**Background**
A national vocational training agency equips welding schools and municipal workshops through a framework tender. Learners weld flanges, pipe stubs and small frames by hand and must stop to shift the work. The agency needs a bench welding positioner: a turntable that turns and tilts the work under the torch. It expects to take 400 a year.

**Goals**
- Carry 30 kg with the table flat and 15 kg with it upright, the centre of gravity up to 100 mm from the table's face.
- Turn endlessly both ways at 1 to 12 rpm, stepless, with 28 N m continuous, driving or holding back.
- Tilt from flat to upright and hold 40 N m at any angle. Tilting may be by hand: then at most 60 N at the hand, and no damage from 10 N m at the control against the end of travel.
- Hold the work on both axes when power fails. Nothing may restart by itself.
- Leave the welder's hands free: rotation runs on a foot signal, or for a set time.
- Take 160 A of welding current from the turning work without harm to the machine. None may reach the mains earth.

**Constraints**
- Table at least 280 mm across, for M10 clamping bolts and for chucks with three M8 screws on a 100 or 120 mm circle.
- Work 400 mm across must turn freely with the table upright.
- Table face, when flat, no more than 450 mm above the bench.
- No more than 550 mm wide and 500 mm deep, foot control aside. Two people carry it: 40 kg at most.
- Bolted to the bench with four M10 bolts.
- 230 V single phase, 120 W, through a loose IEC 60320 C13 cord.
- Indoor use among spatter and grinding dust.

The designer's answer:

**What the loads ask**

Upright, 15 kg weighs 147 N. If the table's face lies 100 mm from the tilt axis, the load's centre lies 200 mm from it: 147 x 0.2 = 29 N m. The machine's own imbalance adds a few newton metres, so the 40 N m rating fits. On the other axis, 28 N m lets 15 kg sit 28 / 147 = 0.19 m off centre. Driving it at 12 rpm takes 28 x 1.26 = 35 W.

**Why the table stands above its uprights**

Putting the table's face on the tilt axis would halve the tilt moment. But 400 mm work would then turn between the uprights, at least 410 mm apart. Pivots, handwheel and control box add 175 mm, which makes 585 mm, over the limit. I put the face 100 mm above the axis, so the uprights stand 296 mm apart and the 315 mm table passes over them.

A single arm would save an upright, but load and tilting unit, about 500 N, would hang some 150 mm from one pivot: 75 N m on one bearing. Two uprights share it on plain 25 mm bushes.

The axis lies 294 mm above the bench and 250 mm above the feet, so work of just under 250 mm radius clears them. The feet reach 199 mm forward over their pads, practically under the upright load's centre.

**Holding the tilt without power**

Tilt is set between welds, so a second motor and brake would add mass for little use. A clamped quadrant is simpler, but on release the hand must catch up to 40 N m. A worm does both jobs.

It is single-start, module 2, 34 mm pitch diameter, on a 60-tooth wheel. The lead angle is 3.4 degrees; with friction of 0.1 the friction angle is about 6, so it locks. A quarter turn of tilt takes 15 turns. Efficiency is about 0.35, so 40 N m asks 40 / (60 x 0.35) = 1.9 N m, or 37 N at the 52 mm crank. The thread's thrust is 40 / 0.06 = 667 N, taken by one of two 51104 thrust bearings, one for each direction. The two worm blocks shift in their screw holes to set backlash and end play.

Hammering off slag can shake the mesh free, and without friction the thread passes back 40 / 60 = 0.67 N m. So the worm shaft has a brake between its rear block and the handwheel. A 143 N spring presses a keyed disc with a 28 x 36 mm lining on the block: 143 x 0.35 x 0.016 = 0.8 N m.

A hand's 10 N m against a stop becomes about 10 x 60 x 0.35 = 210 N m. One degree beyond each end an M8 screw head meets a welded lug 60.5 mm from the axis, with 210 / 0.0605 = 3.5 kN.

**Turning both ways, and stopping**

A worm reducer on the spindle would need no brake. At 40 % efficiency it would want 35 / 0.4 = 88 W from the motor, and the motor's losses would use up the 120 W. I take a 60 W, 24 V gear motor that makes 1750 rpm at full load, with a 36:1 gearhead and a 20:80 spur pair: 1750 / 144 = 12.2 rpm. A motor that makes 1800 rpm only when empty would sink to about 11 at the table. The gearhead's 8 N m becomes 32 at the table, 28 after losses.

Spur gears can be driven backward, so the motor has a spring-applied brake: 0.3 x 144 = 43 N m at the table. The gears are C45, module 1.5, 12 mm wide in mesh. The tooth force is 32 / 0.06 / cos 20° = 570 N. The pinion has its own 6805 bearing right under its teeth, so the gearhead's shaft does not carry that force alone.

**Two bearings in line in a welded cradle**

The C45 spindle runs in a 6006 above and a 6004 below, 83.5 mm apart between centres. Upright, the work loads the upper one with 147 x 223 / 83.5 = 393 N, small for its size. The 6006 locates the spindle; the 6004 has 1 mm of axial room.

The cradle is a folded 4 mm channel with 8 mm end plates. Welding moves it, so the boss seat, pivot faces and four lugs are machined afterwards. A 20 mm motor plate sits on those lugs with two dowels and carries the lower bearing, pinion bearing and motor. It touches the cradle nowhere else.

**Welding current past the bearings**

A return clamp on the work would wind up its cable. Current through the spindle would pit the bearings. A 25 x 32 mm copper-graphite brush therefore runs on the table's underside, from radius 130 to 155, and two braids lead to an insulated terminal. The spring presses with 35 N, and with 26 N after 8 mm of wear. The table's slots end at radius 120, so a 28 mm clamping washer still passes inside the track.

**Controls, with mains kept off the frame**

The earthed control box holds all mains wiring and hangs on four 30 mm acetal spacers. Of the machine's own supply, only 24 V reaches the frame. A bench that is itself earthed would open another way for welding current, through the frame, so the feet stand on 4 mm pads of phenolic laminate, and flanged sleeves keep the bench bolts off them. The bought 108 W supply feeds a speed board that drives and brakes the motor both ways, limited to 4.3 A. A pedal or a timer runs the table. A latching red button stops it, and a holding relay prevents a restart in timed mode. In foot mode a pedal still held down when power returns, or when the red button is let out, would start the table, so a second holding relay on the board keeps the pedal dead until the green button is pressed.

The motor's four-core lead hangs in a 300 mm loop, of which the flat table needs 265. Each braid hangs in a loop of its own.

**Processes for 400 a year**

This volume does not pay for casting patterns or press tools. Uprights (4 mm S355), channel, box and hood are laser-cut and folded. Feet are sawn from 40 x 40 x 3 tube, with mitred ends that open the M10 holes to a spanner. Pivots, boss, spindle, worm and its brake disc are turned; motor plate and worm blocks are milled. The foot pads are cut from laminate and glued on after the powder coat. One turned ductile-iron ring gives two worm sectors. Bearings, handwheel, gear motor, switches, timer, supply and pedal are bought. The brush holder is listed as bought too, but its arm is sized for this machine, so its bracket may have to be made.

**Building and servicing**

The left side frame takes its tie rods and the wired box. The cradle is built up apart: stubs, boss, spindle and wheel, then the greased motor plate unit from below, then the sector. Both side frames close on its stubs, and worm, worm brake, handwheel, table and brush follow. For a new brush the holder comes off with two screws while the table stays on.

**Check against the brief**

- Payload: 15 kg upright is met, with 29 N m on the tilt. 30 kg flat is met while its centre lies within about 40 / 294 = 0.136 m of the spindle.
- 28 N m: met by the motor's rating, but not by the teeth: 190 x 2.5 x √(533 / (12 x 30) x 1.25) = 646 MPa on their flanks is more than unhardened C45 bears for long, so both gears must be hardened. Held back, the load returns up to 35 W; where the board puts it isn't shown and must be worked out. 1 to 12 rpm: full speed at full torque takes 12 x 144 = 1728 rpm, and the motor is rated 1750 at that load. The 1.3 % to spare is about 0.3 V, so 12 rpm isn't shown until the drop in board and lead is known. Smooth running at 1 rpm is to be tested. Endless, stepless turning both ways: met.
- Tilt range: met, 0 to 90 degrees. Holding 40 N m: met by working. The worm locks while friction in the greased mesh stays above about 0.06; when hammering shakes it free, the brake's 0.8 N m stands against 0.67. With 2 mm of lining worn off, the spring's 119 N gives only 0.67, so the lining must be changed before then. Whether the lining keeps its friction beside the oil-soaked bush is to be tested. Work at both limits, 190 mm off centre and 100 mm out, gives 147 x 0.276 = 41 N m at the worst angle, before the machine's own imbalance, so the two can't be used in full together.
- Hand force: 37 + 0.8 / 0.052 = 52 N with the worm's brake; to be tested, because friction of 0.14 in the mesh lowers the efficiency to 0.28 and asks 40 / (60 x 0.28) / 0.052 + 15 = 61 N, so the crank must sit further out, beyond 3.18 / 60 = 0.053 m.
- 10 N m against a stop: to be tested. The sector's teeth, the stop screw, both pivots and one worm block, which only friction holds in place, see about 3.5 kN, and the bench bolts must keep the side frames from twisting against each other. Whether the block's two screws grip the painted upright that hard must be calculated before release.
- Holding without power: met, 43 N m on the table and the locking worm with its brake on the tilt.
- No restart: planned, by one holding relay in timed mode and one in foot mode, but not shown until the speed board, bare in the model, has its circuit. After a power cut or a stop by the red button both wait for the green one.
- Hands free: met, by pedal and timer.
- 160 A: met by the brush's 200 A rating. The table is screwed metal to metal on the spindle, so this holds only with the return lead on the brush terminal and the bench outside the welding circuit. Mains earth: met, at the control box by the spacers and at an earthed bench by the feet's pads and sleeves; whether grinding dust bridges their 4 mm is to be tested.
- Table 315 mm (at least 280), 12 mm slots for M10, both chuck circles: met.
- Work 400 mm across: met, at least 50 mm above the feet.
- Table height: met, 394 of 450 mm.
- Width and depth: met, 471 of 550 and 429 of 500 mm with the crank.
- Mass: met, 35 of 40 kg.
- M10 bench bolts, 230 V and C13 cord: met, by four 11 mm sleeves and a C14 inlet.
- 120 W: 24 V x 4.2 A = 101 W leaves the supply at rated load, so it may lose 19 W; input to be tested.
- Spatter and dust: to be tested. The worm mesh is open and needs cleaning and fresh grease. It must get a cover, and the control box's 3 mm vents, which let grinding dust in to the mains terminals, need filters; neither is in the model yet.

**Open points**

- Still to be tested, as said above: running at 1 rpm, the worm brake's lining, hand force, the tilt stops, dust at the feet, mains input, and spatter and dust on the whole machine.
- Due before release: the changes and sums named above.

design.py (build123d, millimetres) builds the pieces and their assembly, and ends with product, the parts list, where each made piece names the folder of its shop programs. Its other words: bodies: what moves as one, the first standing still; joins: how the copies of a body hold; joints: a tree, each at 0 in the pose drawn; holds_by: the pair that keeps a setting, or hand, or load; stops: copies that meet at the end of a range; couples: gears, screws, belts and cables; springs: their two ends; cables: drawn only; order: each copy with the way it comes from, and how far; show: about six seconds of the product at work; beside: lies by the product; carries: the load of its use; yearly: how many are made in a year; spec: the ratings, loads, sizes and flows of such a product; turn: leaves its place by turning; drives: what moves each axis; tools: tool points with their payload. Part 1 of 3:

FILE: design.py
"""Bench welding positioner, 30 kg: a motor turns the table, a handwheel tilts it."""
import math

from build123d import *


# ---- Pose
TILT = 45  # forward from flat
TURN = 52  # of the table's first slot
OVERRUN = 1  # the tilt stops lie this far beyond flat and upright

# ---- Screw threads: pitch, clearance hole, head diameter, hexagon key, washer (bore, outside, thickness)
PITCH = {3: 0.5, 4: 0.7, 5: 0.8, 6: 1, 8: 1.25}
CLEAR = {3: 3.4, 4: 4.5, 5: 5.5, 6: 6.6, 8: 9}
HEAD = {5: 8.5, 6: 10, 8: 13}
HEX_KEY = {5: 4, 6: 5, 8: 6}
SINK = {5: (10, 5.5), 6: (11, 6.5), 8: (14, 10)}  # counterbores: diameter, depth
WASHER = {3: (3.2, 7, 0.5), 4: (4.3, 9, 0.8), 6: (6.4, 12, 1.6), 8: (8.4, 16, 1.6)}
WIDE_WASHER = {6: (6.4, 17, 3), 8: (8.4, 23, 4)}  # DIN 6340
LOCK_WASHER = {6: (6.1, 11.8, 1.6), 8: (8.1, 14.8, 2)}  # DIN 127 B, pressed flat
STAR_WASHER = (4.3, 8, 0.5)  # DIN 6798 A
CLINCH_NUT = {4: (5.4, 7.9, 2), 6: (8.7, 11, 4)}  # hole, body, height
EDGE = 0.5  # lead-in chamfer of turned pieces
BREAK = 0.4  # chamfer on milled edges that a hand meets

# ---- Feet
FOOT_X = 160
FOOT_FRONT, FOOT_L = -196, 370
TUBE, TUBE_WALL, TUBE_R = 40, 3, 6
MITRE = 45
BOLT_IN, FOOT_HOLE = 19, 15.5
BOLT_SLEEVE = (11, 15, 9.5, 24, 3)  # keeps an M10 bench bolt off the foot: bore, outside, length, flange, its thickness
PAD_W, PAD_L, PAD_T, PAD_OUT = 38, 48, 4, 3

# ---- Uprights; places on them are (rearward, up) from the tilt axis
INNER_X = 148
PLATE_T, PLATE_R = 4, 4
PIVOT_UP = 250  # above the feet
PIVOT_Z = PAD_T + TUBE + PIVOT_UP
UPRIGHT_TOP, NOSE_Y, NOSE_R = 48, -44, 44
FRONT_Y, FRONT_TOP = -47, -24  # outside and upper end of the front flange
REAR_LOW_Y, REAR_TOP_Y = 123, 82
FLANGE_W, FLANGE_CORNER = 22, 10
RELIEF = 2
ROD_D, ROD_THREAD = 16, 20
ROD_AT = [(-21, -222), (89, -222)]
SPACER_D, SPACER_L = 16, 30  # they insulate the earthed box from the frame
SPACER_AT = [(-19, -178), (81, -178), (-19, -46), (71, -46)]
LABEL_W, LABEL_H, LABEL_T, LABEL_AT = 100, 60, 0.5, (33, -164)
LUG_L, LUG_T, LUG_TAB, LUG_PLAY, LUG_R, LUG_ANGLE = 20, 8, 16, (0.6, 0.3), 60, -45  # tilt stop

# ---- Pivots
RING_D, RING_T, RING_PCD = 72, 8, 60
RING_HOLE, RING_SPIGOT, RING_L = 40, 39.6, 15
PIVOT_BUSH = (25, 28, 16.5, 35, 1.5)  # bore, outside, length, flange, its thickness
STUB_FLANGE_D, STUB_FLANGE_T, STUB_PCD = 60, 9, 48
STUB_D, STUB_JOURNAL, STUB_PILOT, STUB_PILOT_L, STUB_THREAD = 30, 24.9, 20, 6, 18
RIGHT_STUB_ANGLE, LEFT_STUB_ANGLE, ACCESS_D = 45, 0, 11  # a driver reaches the right stub's screws through the left end plate
RING_X = INNER_X + PLATE_T + RING_T
PIVOT_SHIM = (25, 35, 0.5)  # chosen from 0.1 to 1 thick, to leave 0.2 of end play
SHOULDER_X = RING_X - PIVOT_BUSH[2] - PIVOT_SHIM[2] - 0.1
DIAL_X, DIAL_D, DIAL_T = RING_X + 1, 65, 2
TICK_W, TICK_DEEP, TICK_L, TICK_OUT, TICK_STEP, TICK_FROM, TICKS = 0.3, 0.3, (8, 5), 31, 5, -60, 37
INDEX_IN = 33  # the mark on the ring that the dial is read by

# ---- Cradle; its frame lies on the tilt axis, z along the spindle
CRADLE_LEFT, CRADLE_RIGHT, CRADLE_W = -126, 108, 135
CRADLE_TOP, CRADLE_SEAM, CRADLE_LOW = 40, -17, -37
END_T, END_GAP, END_WAIST = 8, 0.2, 48
NOTCH_Z = -3  # below this the right end clears the worm
SPARE_D, SPARE_AT = 8, [(60, 23), (60, -7)]  # in the front wall
# The cradle is machined after welding: first the four lugs with their dowel holes, and from those the boss's seat and both ends
SPOT_D, SPOT_DEEP = 102, 1  # the boss's seat
TAB_L, TAB_W, TAB_T, TAB_X, TAB_IN = 20, 15, 8, 80, 6  # the lugs; their screws lie this far from the spindle and from the wall
DOWEL_D, DOWEL_L, DOWEL_STEP = 6, 16, 12  # beside two of those screws
BASE_GAP, BASE_CORNER = 0.5, 1  # the motor plate touches nothing but the lugs; the radius of its corners
END_SCREW_Z, STOP_SCREW_Y, SECTOR_SCREW_Y = -27, 58, 34
HEAD_ROOM = (4, 50, 7, 3.5)  # in the motor plate's end, for the right stub's lower screws
PIN_D, PIN_L, PIN_WALL, PIN_SLOT, PIN_SEAT, PIN_AT = 5, 20, 1, 0.6, 13, (44, -11)  # spring pins of the sector
STOP_ANGLE = math.degrees(math.atan2(STOP_SCREW_Y, -END_SCREW_Z)) - 45 - OVERRUN  # from the lug's middle to a stop screw that touches it
LUG_W = round(2 * math.hypot(STOP_SCREW_Y, END_SCREW_Z) * math.sin(math.radians(STOP_ANGLE)) - HEAD[8], 1)

# ---- Tilt drive: 60 to 1, lead angle 3.4 degrees, which locks itself. The blocks shift in their screw holes: toward the sector for 0.13 of backlash, and together for no end play
MODULE, SECTOR_TEETH, WORM_PD, PRESSURE = 2, 60, 34, 20
LEAD = math.pi * MODULE
LEAD_ANGLE = math.degrees(math.atan(MODULE / WORM_PD))
WORM_X, WORM_SLOPE, WORM_DROP = 123, 21, (MODULE * SECTOR_TEETH + WORM_PD) / 2
WORM_L, WORM_NECK, WORM_TIP = 50, 28, 1.35  # length of the thread; the shaft beside it; width of the groove's floor
WORM_JOURNAL, WORM_SEAT, WORM_THREAD = 19.96, 13.98, 10
CENTRE_HOLE = (2.5, 5, 4)  # in the worm's front end: pilot, mouth, depth
SECTOR_W, THROAT_W, SECTOR_PAD_D, SECTOR_BORE, SECTOR_LASH = 25, 12, 104, 61, 0.1
SECTOR_PAD = WORM_X - SECTOR_W / 2 - CRADLE_RIGHT
BLOCK_AT, BLOCK_T, BLOCK_W, BLOCK_NOSE, BLOCK_CHAMFER, BLOCK_SCREWS, BLOCK_THREAD = 52, 20, 42, 16, 10, 28, 14
WORM_BUSH = (20, 26, BLOCK_T)
THRUST_BORE, THRUST_CLEAR, THRUST_D, THRUST_H, THRUST_RING, THRUST_BALL, THRUST_BALLS = 20, 21, 35, 10, 3.5, 5.5, 13  # 51104, one each way
WORM_COLLAR, WORM_FRONT = BLOCK_AT - BLOCK_T / 2 - THRUST_H, BLOCK_AT + BLOCK_T / 2
HAND_AT, HAND_ANGLE = 116, 87
HAND_D, HAND_RIM, HAND_RIM_Z, HAND_HUB, HAND_HUB_L, HAND_BORE = 125, 12, (9, 22), 31, 24, 14
HANDLE_R, HANDLE_D, HANDLE_L = 52, 16, 55
SMALL_KEY, HAND_KEY, BIG_KEY = (4, 20, 2.5, 1.8), (5, 12, 3, 2.3), (6, 20, 3.5, 2.8)  # DIN 6885 A: width, length, depth in the shaft, in the hub
# The worm shaft's brake: a spring presses a keyed disc with its lining on the rear block, 143 N x 0.35 x 0.016 = 0.8 N m
LINING, DISC_T, BRAKE_SPRING = (28, 36, 3), 12, (21, 27)  # lining: bore, outside, thickness; spring: bore, outside
DISC_Z = WORM_FRONT + LINING[2]
BRAKE_KEY_Z = WORM_FRONT + 1 + HAND_KEY[1] / 2  # the key stays clear of the spring until 2 of the lining are worn away

# ---- Table and spindle
TABLE_D, TABLE_T, TABLE_Z, TABLE_BORE, TABLE_EDGE = 315, 10, 100, 25, 1
SLOTS, SLOT_W, SLOT_IN, SLOT_OUT = 3, 12, 49, 120
CHUCK_CIRCLES = [(100, -40), (120, 40)]  # two sets of three M8 for chucks: diameter, angle from a slot
RINGS, RING_DEEP = (50, 90, 130), 0.3
HUB_PCD, HUB_ANGLE, HUB_SINK_D, HUB_SINK = 55, 30, 12, 6.5
FLANGE_D, FLANGE_T, SPIGOT_D, SPIGOT_L, SHOULDER_D = 70, 10, 24.96, 4, 37
TOP_BEARING, LOW_BEARING = (30, 38.5, 55, 13), (20, 27, 42, 12)  # bore, inner ring, outside, width
BOSS_D, BOSS_H, BOSS_PCD, BOSS_BORE, BOSS_PILOT, BOSS_THREAD = 100, 28, 84, 48, 60, 12
BOSS_Z = CRADLE_TOP - SPOT_DEEP
BOSS_TOP = BOSS_Z + BOSS_H
RETAINER_T = 3  # over its button heads 16 stay free for bolts in the table's slots
CLIP_GROOVE, CLIP_SLOT, CLIP_T = 28.6, 1.6, 1.5  # DIN 471, 30 mm
SPINDLE_WAIST, SPINDLE_SEAT, SPINDLE_THREAD = 29.8, 21.98, 20
SPINDLE_END = CRADLE_SEAM - LOW_BEARING[3] + 0.5
LOW_SEAT, LOW_BORE = 13, 36

# ---- Table drive: 1750 rpm at full load / 36 / 4 = 12.2 rpm. The gears run in open-gear grease, put on before the motor plate closes the cradle
GEAR_MODULE, WHEEL_TEETH, PINION_TEETH, GEAR_LASH = 1.5, 80, 20, 0.1
WHEEL_W, WHEEL_L, WHEEL_HUB, WHEEL_BORE = 12, 25, 40, 22
GEAR_NOSE, GEAR_LIFT = 26, 1  # the shoulder by which each gear stands on its bearing's inner ring
PINION_W, PINION_BORE = 16, 12
PINION_BEARING = (25, 28.8, 37, 7)  # right under the teeth, it takes their 570 N off the gearhead's shaft
PINION_SEAT = PINION_BEARING[2] - 0.02  # N7; both rings are pressed, so the bearing has C3 clearance
PINION_Z, PINION_L = CRADLE_SEAM - PINION_BEARING[3], PINION_BEARING[3] + GEAR_LIFT + PINION_W
PINION_ANGLE, CENTRES = 184, GEAR_MODULE * (WHEEL_TEETH + PINION_TEETH) / 2
PINION_AT = (CENTRES * math.cos(math.radians(PINION_ANGLE)), CENTRES * math.sin(math.radians(PINION_ANGLE)))
GEARHEAD, GEARHEAD_L, GEARHEAD_R, GEARHEAD_PCD, GEARHEAD_PILOT, GEARHEAD_THREAD, SHAFT_OFF, SHAFT_L = 80, 34, 7, 94, 34, 14, 15, 32
SHAFT_IN, SHAFT_COLLAR = 15, (16, 4)
MOTOR_AT = (PINION_AT[0], PINION_AT[1] + SHAFT_OFF)
POCKET, POCKET_PLAY = 9, 0.5
MOTOR_Z = CRADLE_LOW + POCKET
MOTOR_D, MOTOR_FLANGE, MOTOR_SEAM, MOTOR_L = 78, 8, 97, 126  # lengths from the gearhead's face
CAP_Z, GLAND_Z, GLAND_ANGLE, GLAND_L = -115, -108, -132, 21
BRAKE_D, BRAKE_L = 40, 14  # on the motor's tail

# ---- Welding current brush on the cradle's rear wall
INSULATOR_W, INSULATOR_H, INSULATOR_T = 72, 44, 5
HOLDER_X, HOLDER_Z, HOLDER_EAR = -10, 10, 22  # the middle between the holder's two screws, and from there to each
BRUSH_W, BRUSH_T, BRUSH_L, BRUSH_CORNER, BRUSH_CAP, BRUSH_TRAVEL = 32, 25, 60, 4, 8, 8
BRUSH_TRACK = 130  # the track's inner radius, outside a 28 mm clamping washer at a slot's end
BRUSH_OUT = BRUSH_TRACK + BRUSH_T / 2 - CRADLE_W / 2 - INSULATOR_T
HOLDER_T, HOLDER_WALL, HOLDER_ARM, HOLDER_STRIP, HOLDER_TOP, HOLDER_SLEEVE, HOLDER_FOOT = 5, 3, (12, 20), (24, 60), 78, 33, (-40, -24)  # under the slots it stays 30 below the table
BRAID_D, BRAID_X, BRAID_Y = 7, -12, 4  # both braids leave the brush's tail side by side, inside its section
# Each hangs in a loop of 190, which bends on 26 or more over the brush's travel and wear: the way it leaves, its points about the brush's axis, its lug's angle
BRAID_LOOPS = [((-0.3, -0.3, -1), [(-24, -15, 3), (-40, -25, -23), (-53, -24, -51), (-52, -7, -76), (-34, 18, -79)], 120),
               ((-0.5, -0.3, -1), [(-31, -9, 9), (-55, -22, -7), (-78, -18, -27), (-81, 5, -46), (-58, 25, -48)], 165)]
TERMINAL_OUT = BRUSH_OUT + 22
SCREW_BUSH = (6, 8, 7, 17, 2)
SPRING_D, SPRING_WIRE, SPRING_COILS, SPRING_FREE = 16, 1.4, 10, 78  # 35 N as fitted, 26 N with 8 mm of the brush worn away
BRUSH_Z = TABLE_Z - TABLE_T - BRUSH_L
SPRING_L = BRUSH_Z - BRUSH_CAP - HOLDER_FOOT[1]

# ---- Control box; its frame lies at the lower front corner beside the upright
BOX_W, BOX_D, BOX_H, SHEET_T, SHEET_R = 98.5, 245, 195, 1.5, 1.5
BOX_AT = (-INNER_X - PLATE_T - SPACER_L, -60, 71)
LIP_W, LIP_IN, LIP_SCREW, LIP_SCREWS_Y = 16, 8, 10, (25, 220)
VISOR_TOP, VISOR_LOW = 22, 2
PANEL_X, PANEL_STEP, ROW_Z, KNOB_Z, TIMER_Z = -50, 24.5, (162, 118), 86, 41.5
LAMP_AT, RESET_AT, POWER_AT = [(PANEL_X + k * PANEL_STEP, ROW_Z[0]) for k in (-1, 0, 1)]
MODE_AT, LOCK_AT, WAY_AT = [(PANEL_X + k * PANEL_STEP, ROW_Z[1]) for k in (-1, 0, 1)]
PANEL_PLAY = 0.3  # of threaded necks in their coated holes
PANEL_HOLE, POT_HOLE, POT_TAB, TIMER_CUT = 12 + PANEL_PLAY, 7 + PANEL_PLAY, 7.8, 45  # the timer's cut-out is DIN 48 x 48
TOGGLE_SWING, KNOB_ANGLE, KNOB_H, KNOB_INLAY = 11, -5, 19, 17
LINK_SOCKET_AT, PEDAL_SOCKET_AT = (-22, 68), (-60, 68)
MOTOR_SOCKET_AT = (218, 164)  # in the wall beside the upright
INLET_AT, INLET_CUT = (-66, 150), (27.5, 32)  # IEC 60320 C14
EARTH_AT, HOOD_EARTH_AT, M4_NUT = (-38, 108), (215, 100), (4, 7, 3.2)
EARTH_STUD, HOOD_STUD = (4, 16, 5.5, 1), (4, 8, 5.5, 1)  # thread, length, flange, its thickness
GX16, GX12 = (16, 13.2, 11.5, 19, 39, 7), (12, 9.6, 9.5, 15, 34, 5)  # thread, bore, nose, ring, plug's length, cable
SUPPLY, SUPPLY_HOLES, SUPPLY_AT = (129, 97, 30), (105, 77), (112, 118)
BOARD, BOARD_HOLES, BOARD_AT, BOARD_UP = (80, 112, 1.6), (62, 104), (-50, 178), 10
TRIMMERS_Y, TRIMMER_UP, TRIMMER_HOLE = (-38, -30, -22, -14), 8.8, 5  # their screws on the board, which a driver reaches through the hood
VENT_W, VENT_L, VENT_STEP, VENTS, VENT_LOW_Y, VENT_HIGH = 3, 50, 8, 8, 80, (110, 150)
SUPPLY_THREAD, STANDOFF_HOLE = 2, 4.2  # the supply takes no more screw than that
# Keyed headers on the board: first pin, pitch, pins
HEADERS = {"supply": ((10, 48), 3.96, 2), "motor": ((-22, 48), 3.96, 4), "speed": ((-23, -49), 2.5, 3), "panel": ((-11, -49), 2.5, 5), "run": ((6, -49), 2.5, 8), "link": ((-35.5, 42), 2.5, 2)}
MOTOR_LOOP = [[-131, 58, 143], [-137, 61, 108], [-137, 89, 88], [-136, 116, 108], [-126, 124, 160], [-112, 130, 202], [-116, 146, 227]]  # 300 of lead, of which the flat table takes 265

# ---- Pedal
PEDAL_AT, PEDAL_ANGLE = (2, -258), -6
PEDAL_W, PEDAL_L, PEDAL_FOOT, PEDAL_H, PEDAL_PIN, PEDAL_SWING = 44, 80, 2.5, 18, (16, 11), 3
CORD_D, COIL_AT, COIL_R = 4.4, (30, -137), (39, 22)
PEDAL_PLUG_AT, PEDAL_PLUG_ANGLE = (95, -171), 170

UP = (Align.CENTER, Align.CENTER, Align.MIN)
DOWN = (Align.CENTER, Align.CENTER, Align.MAX)


def polar(r, angle):
    return r * math.cos(math.radians(angle)), r * math.sin(math.radians(angle))


def ring_of(circle, count=4, start=45):
    """Places evenly spaced on a pitch circle."""
    return [polar(circle / 2, start + 360 * k / count) for k in range(count)]


def grid_of(size, at=(0, 0)):
    """The four corners of a hole pattern."""
    return [(at[0] + i * size[0] / 2, at[1] + j * size[1] / 2) for i in (-1, 1) for j in (-1, 1)]


def rounded(points):
    """A polygon; a third number at a corner is its radius."""
    with BuildSketch(mode=Mode.PRIVATE) as outline:
        with BuildLine():
            Polyline(*[p[:2] for p in points], close=True)
        make_face()
        for x, y, r in [p for p in points if len(p) > 2]:
            fillet(outline.vertices().sort_by_distance((x, y, 0))[0], r)
    return outline.sketch


def half_section(points):
    """The section of a turned piece from (diameter, z) corners; a third number is a chamfer."""
    with BuildSketch(Plane.XZ, mode=Mode.PRIVATE) as section:
        with BuildLine():
            Polyline(*[(d / 2, z) for d, z in chamfered(points)], close=True)
        make_face()
    return section.sketch


def chamfered(points):
    """The same corners with their chamfers worked out."""
    out = []
    for k, (d, z, *size) in enumerate(points):
        for near in (points[k - 1], points[(k + 1) % len(points)]) if size else ():
            part = size[0] / math.hypot((near[0] - d) / 2, near[1] - z)
            out.append((d + (near[0] - d) * part, z + (near[1] - z) * part))
        out += [] if size else [(d, z)]
    return out


def folded(plane, start, end, outline, t, r):
    """A flange that is folded up from the line start to end, with the sheet on its left. Its outline is (along the line, height over the sheet's underside)."""
    a, b = plane.from_local_coords(start), plane.from_local_coords(end)
    edge = Plane(a, x_dir=b - a, z_dir=plane.z_dir)
    with BuildPart(mode=Mode.PRIVATE) as flange:
        with BuildSketch(Plane.YZ):
            with Locations((0, r + t)):
                Circle(r + t)
                Circle(r, mode=Mode.SUBTRACT)
            Rectangle(r + t, r + t, align=(Align.MAX, Align.MIN), mode=Mode.INTERSECT)
        extrude(amount=(b - a).length)
        extrude(Plane.XZ.offset(r) * rounded(outline), amount=t, dir=(0, -1, 0))
    return edge * flange.part


def gear_outline(module, teeth, backlash, helix=0, start=0):
    """Involute teeth, the first on the x axis turned by start."""
    across = module / math.cos(math.radians(helix))
    pitch, slope = across * teeth / 2, math.atan(math.tan(math.radians(PRESSURE)) / math.cos(math.radians(helix)))
    base, tip, root = pitch * math.cos(slope), pitch + module, pitch - 1.25 * module
    roll = lambda r: math.tan(a := math.acos(min(base / r, 1))) - a
    half = lambda r: math.degrees((math.pi * across - 2 * backlash) / (4 * pitch) + roll(pitch) - roll(r))
    low, step = max(base, root), 360 / teeth
    with BuildSketch(mode=Mode.PRIVATE) as gear:
        with BuildLine():
            for at in [start + k * step for k in range(teeth)]:
                for side in (-1, 1):
                    ThreePointArc(*[polar(r, at + side * half(r)) for r in (low, (low + tip) / 2, tip)])
                    if low > root:
                        Line(polar(root, at + side * half(root)), polar(low, at + side * half(low)))
                ThreePointArc(polar(tip, at - half(tip)), polar(tip, at), polar(tip, at + half(tip)))
                ThreePointArc(polar(root, at + half(root)), polar(root, at + step / 2), polar(root, at + step - half(root)))
        make_face()
    return gear.sketch


def keyed_bore(bore, key):
    with BuildSketch(mode=Mode.PRIVATE) as hole:
        Circle(bore / 2)
        Rectangle(bore / 2 + key[3], key[0], align=(Align.MIN, Align.CENTER))
    return hole.sketch


def keyway(bore, key, z):
    """The floor of a closed keyway on the +x side of a shaft along z."""
    with BuildSketch(Plane.YZ.offset(bore / 2 - key[2]), mode=Mode.PRIVATE) as floor:
        with Locations((0, z)):
            SlotOverall(key[1], key[0], rotation=90)
    return floor.sketch


# ================================================================ Side frames

def make_foot():
    back = TUBE * math.tan(math.radians(MITRE))
    with BuildPart() as foot:
        with BuildSketch(Plane.XZ):
            RectangleRounded(TUBE, TUBE, TUBE_R)
            RectangleRounded(TUBE - 2 * TUBE_WALL, TUBE - 2 * TUBE_WALL, TUBE_R - TUBE_WALL, mode=Mode.SUBTRACT)
        extrude(amount=FOOT_L / 2, both=True)
        with BuildSketch(Plane.YZ):
            Polygon((-FOOT_L / 2, -TUBE / 2), (FOOT_L / 2, -TUBE / 2), (FOOT_L / 2 - back, TUBE / 2), (back - FOOT_L / 2, TUBE / 2), align=None)
        extrude(amount=TUBE, both=True, mode=Mode.INTERSECT)
        with GridLocations(0, FOOT_L - 2 * BOLT_IN, 1, 2):
            Cylinder(FOOT_HOLE / 2, TUBE, align=DOWN, mode=Mode.SUBTRACT)
    return foot.part


def make_foot_pad():
    with BuildPart() as pad:
        with BuildSketch():
            with Locations((0, PAD_L / 2 - BOLT_IN - PAD_OUT)):
                RectangleRounded(PAD_W, PAD_L, 1)
            Circle(BOLT_SLEEVE[1] / 2, mode=Mode.SUBTRACT)
        extrude(amount=PAD_T)
    return pad.part


BLOCK_HOLES = [tuple(Vector(s, n - WORM_DROP).rotate(Axis.Z, WORM_SLOPE))[:2] for s in (-BLOCK_AT, BLOCK_AT) for n in (-BLOCK_SCREWS / 2, BLOCK_SCREWS / 2)]


def upright_blank():
    """The web with both edges folded outward, and the holes that both sides have."""
    bend = PLATE_R + PLATE_T
    lean = math.hypot(1, (REAR_LOW_Y - REAR_TOP_Y) / (PIVOT_UP + UPRIGHT_TOP))
    front = (FRONT_Y + bend, FRONT_TOP), (FRONT_Y + bend, -PIVOT_UP)
    rear = (REAR_LOW_Y - bend * lean, -PIVOT_UP), (REAR_TOP_Y - bend * lean, UPRIGHT_TOP)
    relief = [(NOSE_Y, FRONT_TOP + RELIEF), (front[0][0] + RELIEF, FRONT_TOP + RELIEF), (front[0][0] + RELIEF, FRONT_TOP)]
    short, long = math.dist(*front), math.dist(*rear)
    with BuildPart() as upright:
        extrude(rounded([*front, *rear, (NOSE_Y, UPRIGHT_TOP, NOSE_R), *relief]), amount=PLATE_T, dir=(0, 0, 1))
        add(folded(Plane.XY, *front, [(0, bend), (short, bend), (short, FLANGE_W), (0, FLANGE_W, FLANGE_CORNER)], PLATE_T, PLATE_R))
        add(folded(Plane.XY, *rear, [(0, bend), (long, bend), (long, FLANGE_W, FLANGE_CORNER), (0, FLANGE_W)], PLATE_T, PLATE_R))
        with BuildSketch():
            Circle(RING_HOLE / 2)
            with Locations(ring_of(RING_PCD)):
                Circle(CLEAR[6] / 2)
            with Locations(ROD_AT):
                Circle(CLEAR[8] / 2)
        extrude(amount=PLATE_T, mode=Mode.SUBTRACT)
    return upright.part


def make_right_upright():
    with BuildPart() as upright:
        add(upright_blank())
        with Locations(BLOCK_HOLES):
            Cylinder(CLEAR[8] / 2, PLATE_T, align=UP, mode=Mode.SUBTRACT)
    return upright.part


def make_left_upright():
    with BuildPart() as upright:
        add(mirror(upright_blank(), Plane.XY, mode=Mode.PRIVATE))
        with BuildSketch():
            with Locations(SPACER_AT):
                Circle(CLEAR[6] / 2)
            with Locations(polar(LUG_R, LUG_ANGLE)):
                Rectangle(LUG_T + LUG_PLAY[0], LUG_TAB + LUG_PLAY[1], rotation=LUG_ANGLE)
        extrude(amount=-PLATE_T, mode=Mode.SUBTRACT)
    return upright.part


def make_stop_lug():
    with BuildPart() as lug:
        with BuildSketch():
            Rectangle(LUG_W, LUG_L, align=(Align.CENTER, Align.MIN))
            Rectangle(LUG_TAB, PLATE_T, align=(Align.CENTER, Align.MAX))
        extrude(amount=LUG_T)
    return lug.part


def make_tie_rod():
    with BuildPart() as rod:
        Cylinder(ROD_D / 2, 2 * INNER_X)
        chamfer(rod.edges().filter_by(GeomType.CIRCLE), EDGE)
        for end in (Plane.XY, -Plane.XY):
            with Locations(end.offset(INNER_X)):
                Hole(8 / 2, ROD_THREAD)
    return rod.part


def make_box_spacer():
    with BuildPart() as spacer:
        revolve(half_section([(6, 0), (SPACER_D, 0, EDGE), (SPACER_D, SPACER_L, EDGE), (6, SPACER_L)]), Axis.Z)
    return spacer.part


def make_rating_plate():
    with BuildPart() as plate:
        with BuildSketch():
            RectangleRounded(LABEL_W, LABEL_H, 1)
        extrude(amount=LABEL_T)
    return plate.part


# ================================================================ Pivots

RING_SECTION = [(PIVOT_BUSH[1], RING_T - RING_L, EDGE), (RING_SPIGOT, RING_T - RING_L, EDGE), (RING_SPIGOT, 0), (RING_D, 0), (RING_D, RING_T, 1), (PIVOT_BUSH[1], RING_T)]


def make_pivot_housing():
    with BuildPart() as housing:
        revolve(half_section(RING_SECTION), Axis.Z)
        with Locations(ring_of(RING_PCD)):
            Cylinder(6 / 2, RING_T, align=UP, mode=Mode.SUBTRACT)
        with Locations((0, INDEX_IN, RING_T)):
            Box(TICK_DEEP * 2**0.5, RING_D / 2 - INDEX_IN, TICK_DEEP * 2**0.5, rotation=(0, 45, 0), align=(Align.CENTER, Align.MIN, Align.CENTER), mode=Mode.SUBTRACT)
    return housing.part


def stub_section(face):
    """From the pilot to the end that carries the dial; face is how far the cradle's end lies from the middle."""
    shoulder, end = SHOULDER_X - face, DIAL_X - face
    return [(0, -STUB_PILOT_L), (STUB_PILOT - 0.04, -STUB_PILOT_L, EDGE), (STUB_PILOT - 0.04, 0), (STUB_FLANGE_D, 0), (STUB_FLANGE_D, STUB_FLANGE_T, EDGE), (STUB_D, STUB_FLANGE_T),
            (STUB_D, shoulder), (STUB_JOURNAL, shoulder), (STUB_JOURNAL, end, 1), (0, end)]


def pivot_stub(face, hole, angle):
    with BuildPart() as stub:
        revolve(half_section(stub_section(face)), Axis.Z)
        with Locations((0, 0, DIAL_X - face)):
            Hole(8 / 2, STUB_THREAD)
        with Locations(ring_of(STUB_PCD, 4, angle)):
            Cylinder(hole / 2, STUB_FLANGE_T, align=UP, mode=Mode.SUBTRACT)
    return stub.part


def make_right_stub():
    return pivot_stub(CRADLE_RIGHT, 6, RIGHT_STUB_ANGLE)


def make_left_stub():
    return pivot_stub(-CRADLE_LEFT, CLEAR[6], LEFT_STUB_ANGLE)


RIGHT_STUB_HOLES, LEFT_STUB_HOLES = ring_of(STUB_PCD, 4, RIGHT_STUB_ANGLE), ring_of(STUB_PCD, 4, LEFT_STUB_ANGLE)
TICK_LINES = [(TICK_FROM + k * TICK_STEP, TICK_L[k % 2]) for k in range(TICKS)]


def make_pivot_disc():
    with BuildPart() as disc:
        with BuildSketch():
            Circle(DIAL_D / 2)
            Circle(WASHER[8][0] / 2, mode=Mode.SUBTRACT)
        extrude(amount=DIAL_T)
    return disc.part


def make_dial():
    with BuildPart() as dial:
        add(make_pivot_disc())
        with BuildSketch(Plane.XY.offset(DIAL_T)):
            for angle, length in TICK_LINES:
                with Locations(polar(TICK_OUT - length / 2, angle)):
                    Rectangle(length, TICK_W, rotation=angle)
        extrude(amount=-TICK_DEEP, mode=Mode.SUBTRACT)
    return dial.part


# ================================================================ Cradle

CHANNEL_TOP = Plane((0, 0, CRADLE_TOP), x_dir=(1, 0, 0), z_dir=(0, 0, -1))
HOLDER_HOLES = [(HOLDER_X + k * HOLDER_EAR, HOLDER_Z) for k in (-1, 1)]


def make_cradle_channel():
    bend, length = PLATE_R + PLATE_T, CRADLE_RIGHT - CRADLE_LEFT
    half, deep = CRADLE_W / 2 - bend, CRADLE_TOP - CRADLE_SEAM - BASE_GAP
    wall = [(0, bend), (length, bend), (length, deep), (0, deep)]
    with BuildPart() as channel:
        with BuildSketch(CHANNEL_TOP):
            with Locations((CRADLE_LEFT + length / 2, 0)):
                Rectangle(length, 2 * half)
            Circle(BOSS_PILOT / 2, mode=Mode.SUBTRACT)
            with Locations(ring_of(BOSS_PCD)):
                Circle(CLEAR[6] / 2, mode=Mode.SUBTRACT)
        extrude(amount=PLATE_T)
        add(folded(CHANNEL_TOP, (CRADLE_LEFT, -half), (CRADLE_RIGHT, -half), wall, PLATE_T, PLATE_R))
        add(folded(CHANNEL_TOP, (CRADLE_RIGHT, half), (CRADLE_LEFT, half), wall, PLATE_T, PLATE_R))
        with Locations((CRADLE_RIGHT, 0, NOTCH_Z)):
            Box(END_T, CRADLE_W, deep, align=(Align.MAX, Align.CENTER, Align.MAX), mode=Mode.SUBTRACT)
        with Locations((0, 0, CRADLE_TOP)):
            Hole(SPOT_D / 2, SPOT_DEEP)
        for side, d, places in ((-1, CLINCH_NUT[6][0], HOLDER_HOLES), (1, SPARE_D, SPARE_AT)):
            with BuildSketch(Plane.XZ.offset(side * CRADLE_W / 2)):
                with Locations(places):
                    Circle(d / 2)
            extrude(amount=-side * PLATE_T, mode=Mode.SUBTRACT)
    return channel.part


SECTOR_HOLES, STOP_HOLES, PIN_HOLES = [[(k * y, z) for k in (-1, 1)] for y, z in ((SECTOR_SCREW_Y, END_SCREW_Z), (STOP_SCREW_Y, END_SCREW_Z), PIN_AT)]


def end_plate(lower, *holes):
    """Fills the channel's end; lower is the outline of its rear half below that, and holes are a diameter and its places."""
    half, top = CRADLE_W / 2 - PLATE_T - END_GAP, CRADLE_TOP - PLATE_T
    side = [*lower(half), (half, top, PLATE_R + 0.5)]
    with BuildPart() as plate:
        with BuildSketch():
            add(rounded(side + [(-p[0], *p[1:]) for p in side[::-1]]))
            Circle(STUB_PILOT / 2, mode=Mode.SUBTRACT)
            for d, places in holes:
                with Locations(places):
                    Circle(d / 2, mode=Mode.SUBTRACT)
        extrude(amount=END_T)
    return plate.part


def make_left_end_plate():
    under = CRADLE_SEAM + BASE_GAP - END_GAP
    ears = lambda half: [(CRADLE_W / 2, CRADLE_LOW), (CRADLE_W / 2, under), (half, under)]
    return end_plate(ears, (6, LEFT_STUB_HOLES), (ACCESS_D, RIGHT_STUB_HOLES), (8, STOP_HOLES))


def make_right_end_plate():
    waist = lambda half: [(END_WAIST, CRADLE_LOW), (half, NOTCH_Z)]
    return end_plate(waist, (CLEAR[6], RIGHT_STUB_HOLES), (8, SECTOR_HOLES), (PIN_D, PIN_HOLES))


def cradle_lug(more):
    """Welded inside a wall. The motor plate bears on z = 0, and its screw lies at the origin."""
    with BuildPart() as lug:
        with Locations((TAB_L / 2, TAB_IN)):
            Box(TAB_L + more, TAB_W, TAB_T, align=(Align.MAX, Align.MAX, Align.MIN))
        Cylinder(6 / 2, TAB_T, align=UP, mode=Mode.SUBTRACT)
        if more:
            with Locations((-more, 0)):
                Cylinder(DOWEL_D / 2, TAB_T, align=UP, mode=Mode.SUBTRACT)
    return lug.part


def make_screw_lug():
    return cradle_lug(0)


def make_dowel_lug():
    return cradle_lug(DOWEL_STEP)


END_LEFT, END_RIGHT = CRADLE_LEFT + END_T, CRADLE_RIGHT - END_T
BASE_LEFT, BASE_RIGHT = END_LEFT + BASE_GAP, END_RIGHT - BASE_GAP
TAB_Y = CRADLE_W / 2 - PLATE_T - TAB_IN
BASE_HOLES, DOWEL_HOLES = grid_of((2 * TAB_X, 2 * TAB_Y)), [(k * (TAB_X - DOWEL_STEP), k * TAB_Y) for k in (1, -1)]
GEARHEAD_HOLES = [(MOTOR_AT[0] + x, MOTOR_AT[1] + y) for x, y in ring_of(GEARHEAD_PCD)]


def make_motor_plate():
    """Closes the cradle from below, and holds the bearings of spindle and pinion at their centre distance. Two dowels put it in line with the boss."""
    middle = (BASE_LEFT + BASE_RIGHT) / 2
    with BuildPart() as plate:
        with BuildSketch(Plane.XY.offset(CRADLE_LOW)):
            with Locations((middle, 0)):
                RectangleRounded(BASE_RIGHT - BASE_LEFT, CRADLE_W, BASE_CORNER)
        extrude(amount=CRADLE_SEAM - CRADLE_LOW)
        chamfer(plate.edges().group_by(Axis.Z)[-1], BREAK)
        with BuildSketch(Plane.XY.offset(CRADLE_LOW)):
            with Locations(MOTOR_AT):
                RectangleRounded(GEARHEAD + 2 * POCKET_PLAY, GEARHEAD + 2 * POCKET_PLAY, GEARHEAD_R)
        extrude(amount=POCKET, mode=Mode.SUBTRACT)
        with BuildSketch(Plane.XY.offset(CRADLE_SEAM)):
            with Locations((BASE_RIGHT, 0)):
                RectangleRounded(2 * HEAD_ROOM[0], HEAD_ROOM[1], HEAD_ROOM[3])
        extrude(amount=-HEAD_ROOM[2], mode=Mode.SUBTRACT)
        with Locations(Plane.XY.offset(CRADLE_SEAM)):
            Hole(LOW_BORE / 2)
            CounterSinkHole(LOW_BEARING[2] / 2, LOW_BEARING[2] / 2 + EDGE, LOW_SEAT, 90)
            with Locations(PINION_AT):
                CounterSinkHole(PINION_SEAT / 2, PINION_SEAT / 2 + EDGE, PINION_BEARING[3], 90)
            with Locations(GEARHEAD_HOLES):
                CounterBoreHole(CLEAR[5] / 2, SINK[5][0] / 2, SINK[5][1])
            with Locations(DOWEL_HOLES):
                CounterSinkHole(DOWEL_D / 2, DOWEL_D / 2 + EDGE, counter_sink_angle=90)
        with Locations(Pos(*PINION_AT, MOTOR_Z) * Rot(X=180)):
            CounterSinkHole(GEARHEAD_PILOT / 2, GEARHEAD_PILOT / 2 + EDGE, counter_sink_angle=90)
        with Locations([Pos(*at, CRADLE_LOW) * Rot(X=180) for at in BASE_HOLES]):
            CounterBoreHole(CLEAR[6] / 2, SINK[6][0] / 2, SINK[6][1])
        outer = plate.faces().sort_by(Axis.Z)[0]
        chamfer([edge for wire in outer.wires() if wire.length > math.pi * DOWEL_D + 1 for edge in wire.edges()], BREAK)  # all but the dowel holes
    return plate.part


# ================================================================ Tilt drive

SECTOR_D, SECTOR_T, SECTOR_MIDDLE = MODULE * (SECTOR_TEETH + 2.5), SECTOR_PAD + SECTOR_W, SECTOR_PAD + SECTOR_W / 2
SECTOR_SECTION = [(SECTOR_BORE, 0), (SECTOR_PAD_D, 0), (SECTOR_PAD_D, SECTOR_PAD), (SECTOR_D, SECTOR_PAD), (SECTOR_D, SECTOR_T), (SECTOR_BORE, SECTOR_T)]
HOB_R, THROAT_R = WORM_PD / 2 + 1.25 * MODULE, WORM_PD / 2 - 1.05 * MODULE


def throat_rise(off):
    """How far the hob's arc has risen at this distance from the wheel's middle."""
    return HOB_R - math.sqrt(HOB_R**2 - min(abs(off), THROAT_W / 2)**2)


def tooth_space(off):
    """The gap between two involute teeth, in the section that lies this far off the wheel's middle."""
    pitch, slope, rise = MODULE * SECTOR_TEETH / 2, math.radians(PRESSURE), throat_rise(off)
    root, tip = pitch - 1.25 * MODULE + rise, SECTOR_D / 2 + 0.5
    roll = lambda r: math.tan(a := math.acos(pitch * math.cos(slope) / r)) - a
    half = lambda r: math.degrees((LEAD / 2 + SECTOR_LASH - 2 * rise * math.tan(slope)) / (2 * pitch) + roll(r) - roll(pitch))
    with BuildLine(mode=Mode.PRIVATE) as space:
        left, right = [ThreePointArc(*[polar(r, side * half(r)) for r in (root, (root + tip) / 2, tip)]) for side in (-1, 1)]
        Line(left @ 0, right @ 0)
        Line(left @ 1, right @ 1)
    return Pos(Z=SECTOR_MIDDLE + off) * Rot(Z=math.degrees(off * MODULE / WORM_PD / pitch)) * space.wire()


def make_worm_sector():
    """Half a worm wheel. Its throated teeth touch the worm along lines: 310 MPa on one tooth at 40 N m. The mesh runs in open-gear grease."""
    throat = [tooth_space(k * THROAT_W / 4) for k in range(-2, 3)]
    space = Solid.make_loft(throat) + [Solid.make_loft([end, tooth_space(k * (SECTOR_W / 2 + 0.1))]) for k, end in ((-1, throat[0]), (1, throat[-1]))]
    with BuildPart() as sector:
        revolve(half_section(SECTOR_SECTION), Axis.Z)
        with Locations((0, 0, SECTOR_MIDDLE)):
            Torus(WORM_DROP, THROAT_R, mode=Mode.SUBTRACT)
        split(bisect_by=Plane.XZ.offset(-NOTCH_Z))
        add([Rot(Z=(0.5 - k) * 360 / SECTOR_TEETH) * space for k in range(1, SECTOR_TEETH // 2 + 1)], mode=Mode.SUBTRACT)
        with Locations([(*at, SECTOR_T) for at in SECTOR_HOLES]):
            CounterBoreHole(CLEAR[8] / 2, SINK[8][0] / 2, SINK[8][1])
        with Locations(PIN_HOLES):
            Cylinder(PIN_D / 2, PIN_SEAT, align=UP, mode=Mode.SUBTRACT)
    return sector.part


WORM_D, WORM_ROOT, WORM_END = WORM_PD + 2 * MODULE, WORM_PD - 2.5 * MODULE, HAND_AT + HAND_HUB_L - 1
WORM_TIGHT = (THRUST_BORE + 0.01, WORM_COLLAR + THRUST_RING + 0.5)  # the seat of a thrust bearing's shaft washer, and its end
WORM_CREST = WORM_L - (WORM_D - WORM_NECK)  # both ends fall at 45 degrees to below the root, so the thread runs out blunt
WORM_SECTION = [(0, -WORM_FRONT), (WORM_JOURNAL, -WORM_FRONT, EDGE), (WORM_JOURNAL, -WORM_TIGHT[1] - EDGE), (WORM_TIGHT[0], -WORM_TIGHT[1]), (WORM_TIGHT[0], -WORM_COLLAR),
                (WORM_NECK, -WORM_COLLAR), (WORM_NECK, -WORM_L / 2), (WORM_D, -WORM_CREST / 2), (WORM_D, WORM_CREST / 2), (WORM_NECK, WORM_L / 2), (WORM_NECK, WORM_COLLAR),
                (WORM_TIGHT[0], WORM_COLLAR), WORM_TIGHT, (WORM_JOURNAL, WORM_TIGHT[1] + EDGE), (WORM_JOURNAL, HAND_AT, EDGE), (WORM_SEAT, HAND_AT), (WORM_SEAT, WORM_END, EDGE), (0, WORM_END)]
WORM_KEY_Z = HAND_AT + HAND_KEY[1] / 2 + 0.5
WORM_PHASE = LEAD * ((90 + HAND_ANGLE) / 360 + (TILT + 90 - WORM_SLOPE) * SECTOR_TEETH / 360 % 1)  # where the groove crosses the keyway's side of the shaft


def make_worm_shaft():
    """Single start, right hand."""
    out, turns = WORM_D / 2 + 0.3, math.ceil(WORM_L / 2 / LEAD) + 1
    wide = WORM_TIP / 2 + (out - WORM_ROOT / 2) * math.tan(math.radians(PRESSURE))
    with BuildPart(mode=Mode.PRIVATE) as groove:
        with BuildSketch(Plane.XZ):
            Polygon((WORM_ROOT / 2, -WORM_TIP / 2), (out, -wide), (out, wide), (WORM_ROOT / 2, WORM_TIP / 2), align=None)
        sweep(path=Edge.make_helix(LEAD, LEAD, WORM_PD / 2), is_frenet=True)
    with BuildPart() as shaft:
        revolve(half_section(WORM_SECTION), Axis.Z)
        for k in range(-turns, turns):
            add(Pos(Z=WORM_PHASE + k * LEAD) * groove.part, mode=Mode.SUBTRACT)
        extrude(keyway(HAND_BORE, HAND_KEY, WORM_KEY_Z), amount=HAND_KEY[0], mode=Mode.SUBTRACT)
        extrude(keyway(WORM_BUSH[0], HAND_KEY, BRAKE_KEY_Z), amount=HAND_KEY[0], mode=Mode.SUBTRACT)
        with Locations((0, 0, WORM_END)):
            Hole(6 / 2, WORM_THREAD)
        with Locations(-Plane.XY.offset(-WORM_FRONT)):
            CounterSinkHole(CENTRE_HOLE[0] / 2, CENTRE_HOLE[1] / 2, CENTRE_HOLE[2], 60)
    return shaft.part


def make_worm_brake_disc():
    """Turns with the worm shaft and slides on its key."""
    with BuildPart() as disc:
        revolve(half_section([(WORM_BUSH[0], 0), (LINING[1], 0), (LINING[1], DISC_T, EDGE), (WORM_BUSH[0], DISC_T)]), Axis.Z)
        extrude(keyed_bore(WORM_BUSH[0], HAND_KEY), amount=DISC_T, mode=Mode.SUBTRACT)
    return disc.part


BLOCK_BACK = INNER_X - WORM_X


def make_worm_block():
    with BuildPart() as block:
        with BuildSketch() as outline:
            with Locations((BLOCK_BACK, 0)):
                Rectangle(BLOCK_BACK + BLOCK_NOSE, BLOCK_W, align=(Align.MAX, Align.CENTER))
            chamfer(outline.vertices().group_by(Axis.X)[0], BLOCK_CHAMFER)
        extrude(amount=BLOCK_T)
        with Locations((0, 0, BLOCK_T)):
            CounterSinkHole(WORM_BUSH[1] / 2, WORM_BUSH[1] / 2 + EDGE, counter_sink_angle=90)
        with Locations(Plane.YZ.offset(BLOCK_BACK)):
            with Locations([(k * BLOCK_SCREWS / 2, BLOCK_T / 2) for k in (-1, 1)]):
                Hole(8 / 2, BLOCK_THREAD)
    return block.part


# ================================================================ Spindle, gears and table

BOSS_NOSE = PLATE_T - SPOT_DEEP
BOSS_SECTION = [(BOSS_BORE, -BOSS_NOSE), (BOSS_PILOT - 0.04, -BOSS_NOSE, EDGE), (BOSS_PILOT - 0.04, 0), (BOSS_D, 0), (BOSS_D, BOSS_H, 1), (TOP_BEARING[2], BOSS_H, EDGE),
                (TOP_BEARING[2], BOSS_H - TOP_BEARING[3]), (BOSS_BORE, BOSS_H - TOP_BEARING[3])]


def make_bearing_boss():
    with BuildPart() as boss:
        revolve(half_section(BOSS_SECTION), Axis.Z)
        with Locations(ring_of(BOSS_PCD)):
            Cylinder((6 - PITCH[6]) / 2, BOSS_H, align=UP, mode=Mode.SUBTRACT)
            with Locations((0, 0, 0), (0, 0, BOSS_H - BOSS_THREAD)):
                Cylinder(6 / 2, BOSS_THREAD, align=UP, mode=Mode.SUBTRACT)
    return boss.part


def make_bearing_retainer():
    with BuildPart() as retainer:
        with BuildSketch():
            Circle(BOSS_D / 2)
            Circle(BOSS_BORE / 2, mode=Mode.SUBTRACT)
            with Locations(ring_of(BOSS_PCD)):
                Circle(CLEAR[6] / 2, mode=Mode.SUBTRACT)
        extrude(amount=RETAINER_T)
    return retainer.part


FLANGE_Z, CLIP_Z, WHEEL_TOP = TABLE_Z - TABLE_T, BOSS_TOP - TOP_BEARING[3], CRADLE_SEAM + WHEEL_L
SPINDLE_SECTION = [(0, SPINDLE_END), (LOW_BEARING[0] + 0.01, SPINDLE_END, EDGE), (LOW_BEARING[0] + 0.01, CRADLE_SEAM + 0.5), (SPINDLE_SEAT, CRADLE_SEAM + 0.5, EDGE), (SPINDLE_SEAT, WHEEL_TOP),
                   (SPINDLE_WAIST, WHEEL_TOP, EDGE), (SPINDLE_WAIST, CLIP_Z - CLIP_SLOT), (CLIP_GROOVE, CLIP_Z - CLIP_SLOT), (CLIP_GROOVE, CLIP_Z), (TOP_BEARING[0] + 0.01, CLIP_Z),
                   (TOP_BEARING[0] + 0.01, BOSS_TOP), (SHOULDER_D, BOSS_TOP), (SHOULDER_D, FLANGE_Z - FLANGE_T), (FLANGE_D, FLANGE_Z - FLANGE_T, EDGE), (FLANGE_D, FLANGE_Z, EDGE),
                   (SPIGOT_D, FLANGE_Z), (SPIGOT_D, FLANGE_Z + SPIGOT_L, 1), (0, FLANGE_Z + SPIGOT_L)]
WHEEL_KEY_Z = CRADLE_SEAM + WHEEL_L / 2
HUB_HOLES = ring_of(HUB_PCD, 4, HUB_ANGLE)


def make_spindle():
    with BuildPart() as spindle:
        revolve(half_section(SPINDLE_SECTION), Axis.Z)
        extrude(keyway(WHEEL_BORE, BIG_KEY, WHEEL_KEY_Z), amount=BIG_KEY[0], mode=Mode.SUBTRACT)
        with Locations(-Plane.XY.offset(SPINDLE_END)):
            Hole(8 / 2, SPINDLE_THREAD)
        with Locations([(x, y, FLANGE_Z) for x, y in HUB_HOLES]):
            Hole(6 / 2, FLANGE_T)
    return spindle.part


WHEEL_D, PINION_D = GEAR_MODULE * (WHEEL_TEETH + 2), GEAR_MODULE * (PINION_TEETH + 2)
WHEEL_RIM, PINION_RIM = (GEAR_LIFT, GEAR_LIFT + WHEEL_W), (PINION_L - PINION_W, PINION_L)
WHEEL_SECTION = [(WHEEL_BORE, 0), (GEAR_NOSE, 0), (GEAR_NOSE, WHEEL_RIM[0]), (WHEEL_D, WHEEL_RIM[0]), (WHEEL_D, WHEEL_RIM[1]), (WHEEL_HUB, WHEEL_RIM[1]), (WHEEL_HUB, WHEEL_L, EDGE),
                 (WHEEL_BORE, WHEEL_L, EDGE)]
PINION_SECTION = [(PINION_BORE, 0, EDGE), (PINION_BEARING[0] + 0.01, 0, EDGE), (PINION_BEARING[0] + 0.01, PINION_BEARING[3]), (GEAR_NOSE, PINION_BEARING[3]), (GEAR_NOSE, PINION_RIM[0]),
                  (PINION_D, PINION_RIM[0]), (PINION_D, PINION_L), (PINION_BORE, PINION_L)]


def make_gear_wheel():
    with BuildPart() as wheel:
        extrude(gear_outline(GEAR_MODULE, WHEEL_TEETH, GEAR_LASH), amount=WHEEL_L, dir=(0, 0, 1))
        revolve(half_section(WHEEL_SECTION), Axis.Z, mode=Mode.INTERSECT)
        extrude(keyed_bore(WHEEL_BORE, BIG_KEY), amount=WHEEL_L, mode=Mode.SUBTRACT)
    return wheel.part


def make_pinion():
    with BuildPart() as pinion:
        extrude(gear_outline(GEAR_MODULE, PINION_TEETH, GEAR_LASH), amount=PINION_L, dir=(0, 0, 1))
        revolve(half_section(PINION_SECTION), Axis.Z, mode=Mode.INTERSECT)
        extrude(keyed_bore(PINION_BORE, SMALL_KEY), amount=PINION_L, mode=Mode.SUBTRACT)
    return pinion.part


CHUCK_HOLES = [at for circle, angle in CHUCK_CIRCLES for at in ring_of(circle, 3, angle)]


def make_table():
    with BuildPart() as table:
        Cylinder(TABLE_D / 2, TABLE_T, align=DOWN)
        chamfer(table.edges().filter_by(GeomType.CIRCLE), TABLE_EDGE)
        with BuildSketch():
            with PolarLocations((SLOT_IN + SLOT_OUT) / 2, SLOTS):
                SlotOverall(SLOT_OUT - SLOT_IN, SLOT_W)
        extrude(amount=-TABLE_T, mode=Mode.SUBTRACT)
        chamfer([edge for face in table.faces().filter_by(Plane.XY) for wire in face.inner_wires() for edge in wire.edges()], BREAK)
        CounterSinkHole(TABLE_BORE / 2, TABLE_BORE / 2 + EDGE, counter_sink_angle=90)
        with Locations(HUB_HOLES):
            Hole(CLEAR[6] / 2)
            CounterSinkHole(HUB_SINK_D / 2, HUB_SINK_D / 2 + BREAK, HUB_SINK, 90)
        with Locations(CHUCK_HOLES):
            CounterSinkHole(8 / 2, 8 / 2 + BREAK, counter_sink_angle=90)
        for r in RINGS:
            revolve(half_section([(2 * (r - RING_DEEP), 0), (2 * r, -RING_DEEP), (2 * (r + RING_DEEP), 0)]), Axis.Z, mode=Mode.SUBTRACT)
    return table.part


# ================================================================ Brush gear

def make_insulator():
    with BuildPart() as plate:
        with BuildSketch():
            RectangleRounded(INSULATOR_W, INSULATOR_H, 2)
            with GridLocations(2 * HOLDER_EAR, 0, 2, 1):
                Circle(CLEAR[6] / 2, mode=Mode.SUBTRACT)
        extrude(amount=INSULATOR_T)
    return plate.part


def make_brush_spring():
    with BuildPart() as spring:
        with BuildSketch():
            Circle(SPRING_D / 2)
            Circle(SPRING_D / 2 - SPRING_WIRE, mode=Mode.SUBTRACT)
        extrude(amount=SPRING_L)
    return spring.part

def make_brush_holder():
    """Bought: a guide on an arm, with a spring pin and an M8 terminal for the welder's return lead. It comes off for a new brush, and the table stays on."""
    back, foot = (Align.CENTER, Align.MIN, Align.MIN), HOLDER_FOOT[1] - HOLDER_FOOT[0]
    strip = BRUSH_OUT - BRUSH_T / 2 - HOLDER_WALL - HOLDER_T
    with BuildPart() as holder:
        with BuildSketch(Plane.XZ):
            with Locations((0, HOLDER_Z)):
                RectangleRounded(INSULATOR_W - 8, INSULATOR_H - 8, 3)
        extrude(amount=-HOLDER_T)
        with Locations((0, 0, HOLDER_Z - HOLDER_ARM[1] / 2)):
            Box(HOLDER_ARM[0], strip, HOLDER_ARM[1], align=back)
        with Locations((0, strip, HOLDER_FOOT[0])):
            Box(HOLDER_STRIP[0], HOLDER_T, HOLDER_STRIP[1] - HOLDER_FOOT[0], align=back)
            Box(HOLDER_STRIP[0], BRUSH_OUT + SPRING_D / 2 + 2 - strip, foot, align=back)
        with Locations((0, BRUSH_OUT, HOLDER_TOP - HOLDER_SLEEVE)):
            Box(BRUSH_W + 2 * HOLDER_WALL, BRUSH_T + 2 * HOLDER_WALL, HOLDER_SLEEVE, align=UP)
            Box(BRUSH_W + 0.2, BRUSH_T + 0.2, HOLDER_SLEEVE, align=UP, mode=Mode.SUBTRACT)
        with Locations((0, BRUSH_OUT, HOLDER_FOOT[1])):
            Cylinder(SPRING_D / 2 - 2, SPRING_L - BRUSH_TRAVEL - 4, align=UP)
        with Locations(Plane.XZ.offset(-TERMINAL_OUT)):
            with Locations((0, sum(HOLDER_FOOT) / 2)):
                Cylinder(foot / 2 - 0.5, TERMINAL_OUT - BRUSH_OUT, align=UP)
                Cylinder(8 / 2, 16, align=UP, mode=Mode.SUBTRACT)
        with Locations(Plane.XZ):
            with Locations([(k * HOLDER_EAR, HOLDER_Z) for k in (-1, 1)]):
                Hole(SCREW_BUSH[1] / 2, HOLDER_T)
    return holder.part


def make_brush():
    with BuildPart() as brush:
        Box(BRUSH_W, BRUSH_T, BRUSH_L, align=UP)
        chamfer(brush.edges().filter_by(Axis.Z), BRUSH_CORNER)
        chamfer(brush.edges().group_by(Axis.Z)[-1], 1.5)
    return brush.part


def make_brush_cap():
    with BuildPart() as cap:
        revolve(half_section([(0, 0), (SPRING_D, 0), (SPRING_D, -BRUSH_CAP), (SPRING_D - 4, -BRUSH_CAP), (SPRING_D - 4, -BRUSH_CAP - 4, 1), (0, -BRUSH_CAP - 4)]), Axis.Z)
    return cap.part


# ================================================================ Control box

BOX_WALL = Plane((0, 0, 0), x_dir=(0, 0, 1), z_dir=(-1, 0, 0))  # x up, y rearward
BOX_FLOOR = Plane.XY
SPACER_HOLES = [(y - BOX_AT[1], PIVOT_Z + z - BOX_AT[2]) for y, z in SPACER_AT]


def make_control_box():
    """The wall beside the upright, with panel, back, floor and two lips for the hood folded from it."""
    bend = SHEET_R + SHEET_T
    high, deep, lip_l = BOX_H - 2 * bend, BOX_D - 2 * bend, BOX_D - 2 * LIP_IN
    end = [(-bend, bend), (high + bend, bend), (high + bend, BOX_W, bend), (-bend, BOX_W, bend)]
    floor = [(-1, bend), (deep + 1, bend), (deep + 1, BOX_W - bend), (-1, BOX_W - bend)]
    lip = lambda length: [(0, bend), (length, bend), (length, LIP_W, 2), (0, LIP_W, 2)]
    with BuildPart() as box:
        with BuildSketch(Plane.YZ):
            with Locations((BOX_D / 2, BOX_H / 2)):
                Rectangle(deep, high)
            with Locations(SPACER_HOLES):
                Circle(CLEAR[6] / 2, mode=Mode.SUBTRACT)
            with Locations(grid_of(SUPPLY_HOLES, SUPPLY_AT)):
                Circle(CLEAR[3] / 2, mode=Mode.SUBTRACT)
            with Locations(MOTOR_SOCKET_AT):
                Circle((GX16[0] + PANEL_PLAY) / 2, mode=Mode.SUBTRACT)
        extrude(amount=-SHEET_T)
        add(folded(BOX_WALL, (bend, bend), (BOX_H - bend, bend), end, SHEET_T, SHEET_R))
        add(folded(BOX_WALL, (BOX_H - bend, BOX_D - bend), (bend, BOX_D - bend), end, SHEET_T, SHEET_R))
        add(folded(BOX_WALL, (bend, BOX_D - bend), (bend, bend), floor, SHEET_T, SHEET_R))
        add(folded(BOX_WALL, (BOX_H - bend, LIP_IN), (BOX_H - bend, BOX_D - LIP_IN), lip(lip_l), SHEET_T, SHEET_R))
        add(folded(BOX_FLOOR, (bend - BOX_W, BOX_D - LIP_IN), (bend - BOX_W, LIP_IN), lip(lip_l), SHEET_T, SHEET_R))
        with BuildSketch(Plane.XZ):  # panel
            with Locations(LAMP_AT, RESET_AT, POWER_AT, MODE_AT, LOCK_AT, WAY_AT):
                Circle(PANEL_HOLE / 2)
            with Locations((PANEL_X, KNOB_Z)):
                Circle(POT_HOLE / 2)
                with Locations((0, -POT_TAB)):
                    Circle(1.5)
            with Locations((PANEL_X, TIMER_Z)):
                Rectangle(TIMER_CUT, TIMER_CUT)
        extrude(amount=-SHEET_T, mode=Mode.SUBTRACT)
        with BuildSketch(Plane.XZ.offset(-BOX_D)):  # back
            with Locations(LINK_SOCKET_AT, PEDAL_SOCKET_AT):
                Circle((GX12[0] + PANEL_PLAY) / 2)
            with Locations(INLET_AT):
                RectangleRounded(*INLET_CUT, 1.5)
        extrude(amount=SHEET_T, mode=Mode.SUBTRACT)
        with BuildSketch(BOX_FLOOR):
            with Locations(grid_of(BOARD_HOLES, BOARD_AT)):
                Circle(STANDOFF_HOLE / 2)
            with Locations((PANEL_X, VENT_LOW_Y)):
                with GridLocations(0, VENT_STEP, 1, VENTS):
                    SlotOverall(VENT_L, VENT_W)
        extrude(amount=SHEET_T, mode=Mode.SUBTRACT)
        with Locations([place * Pos(Z=-SHEET_T) for place in HOOD_SCREWS]):
            Hole(CLINCH_NUT[4][0] / 2, SHEET_T)
    return box.part


HOOD_SCREWS = [Pos(-LIP_SCREW, y, BOX_H + SHEET_T) for y in LIP_SCREWS_Y] + [Pos(-BOX_W - SHEET_T, y, LIP_SCREW) * Rot(Y=-90) for y in LIP_SCREWS_Y]
HOOD_TOP = Plane((0, 0, BOX_H + SHEET_T), x_dir=(0, 1, 0), z_dir=(0, 0, -1))  # x rearward, y to the right
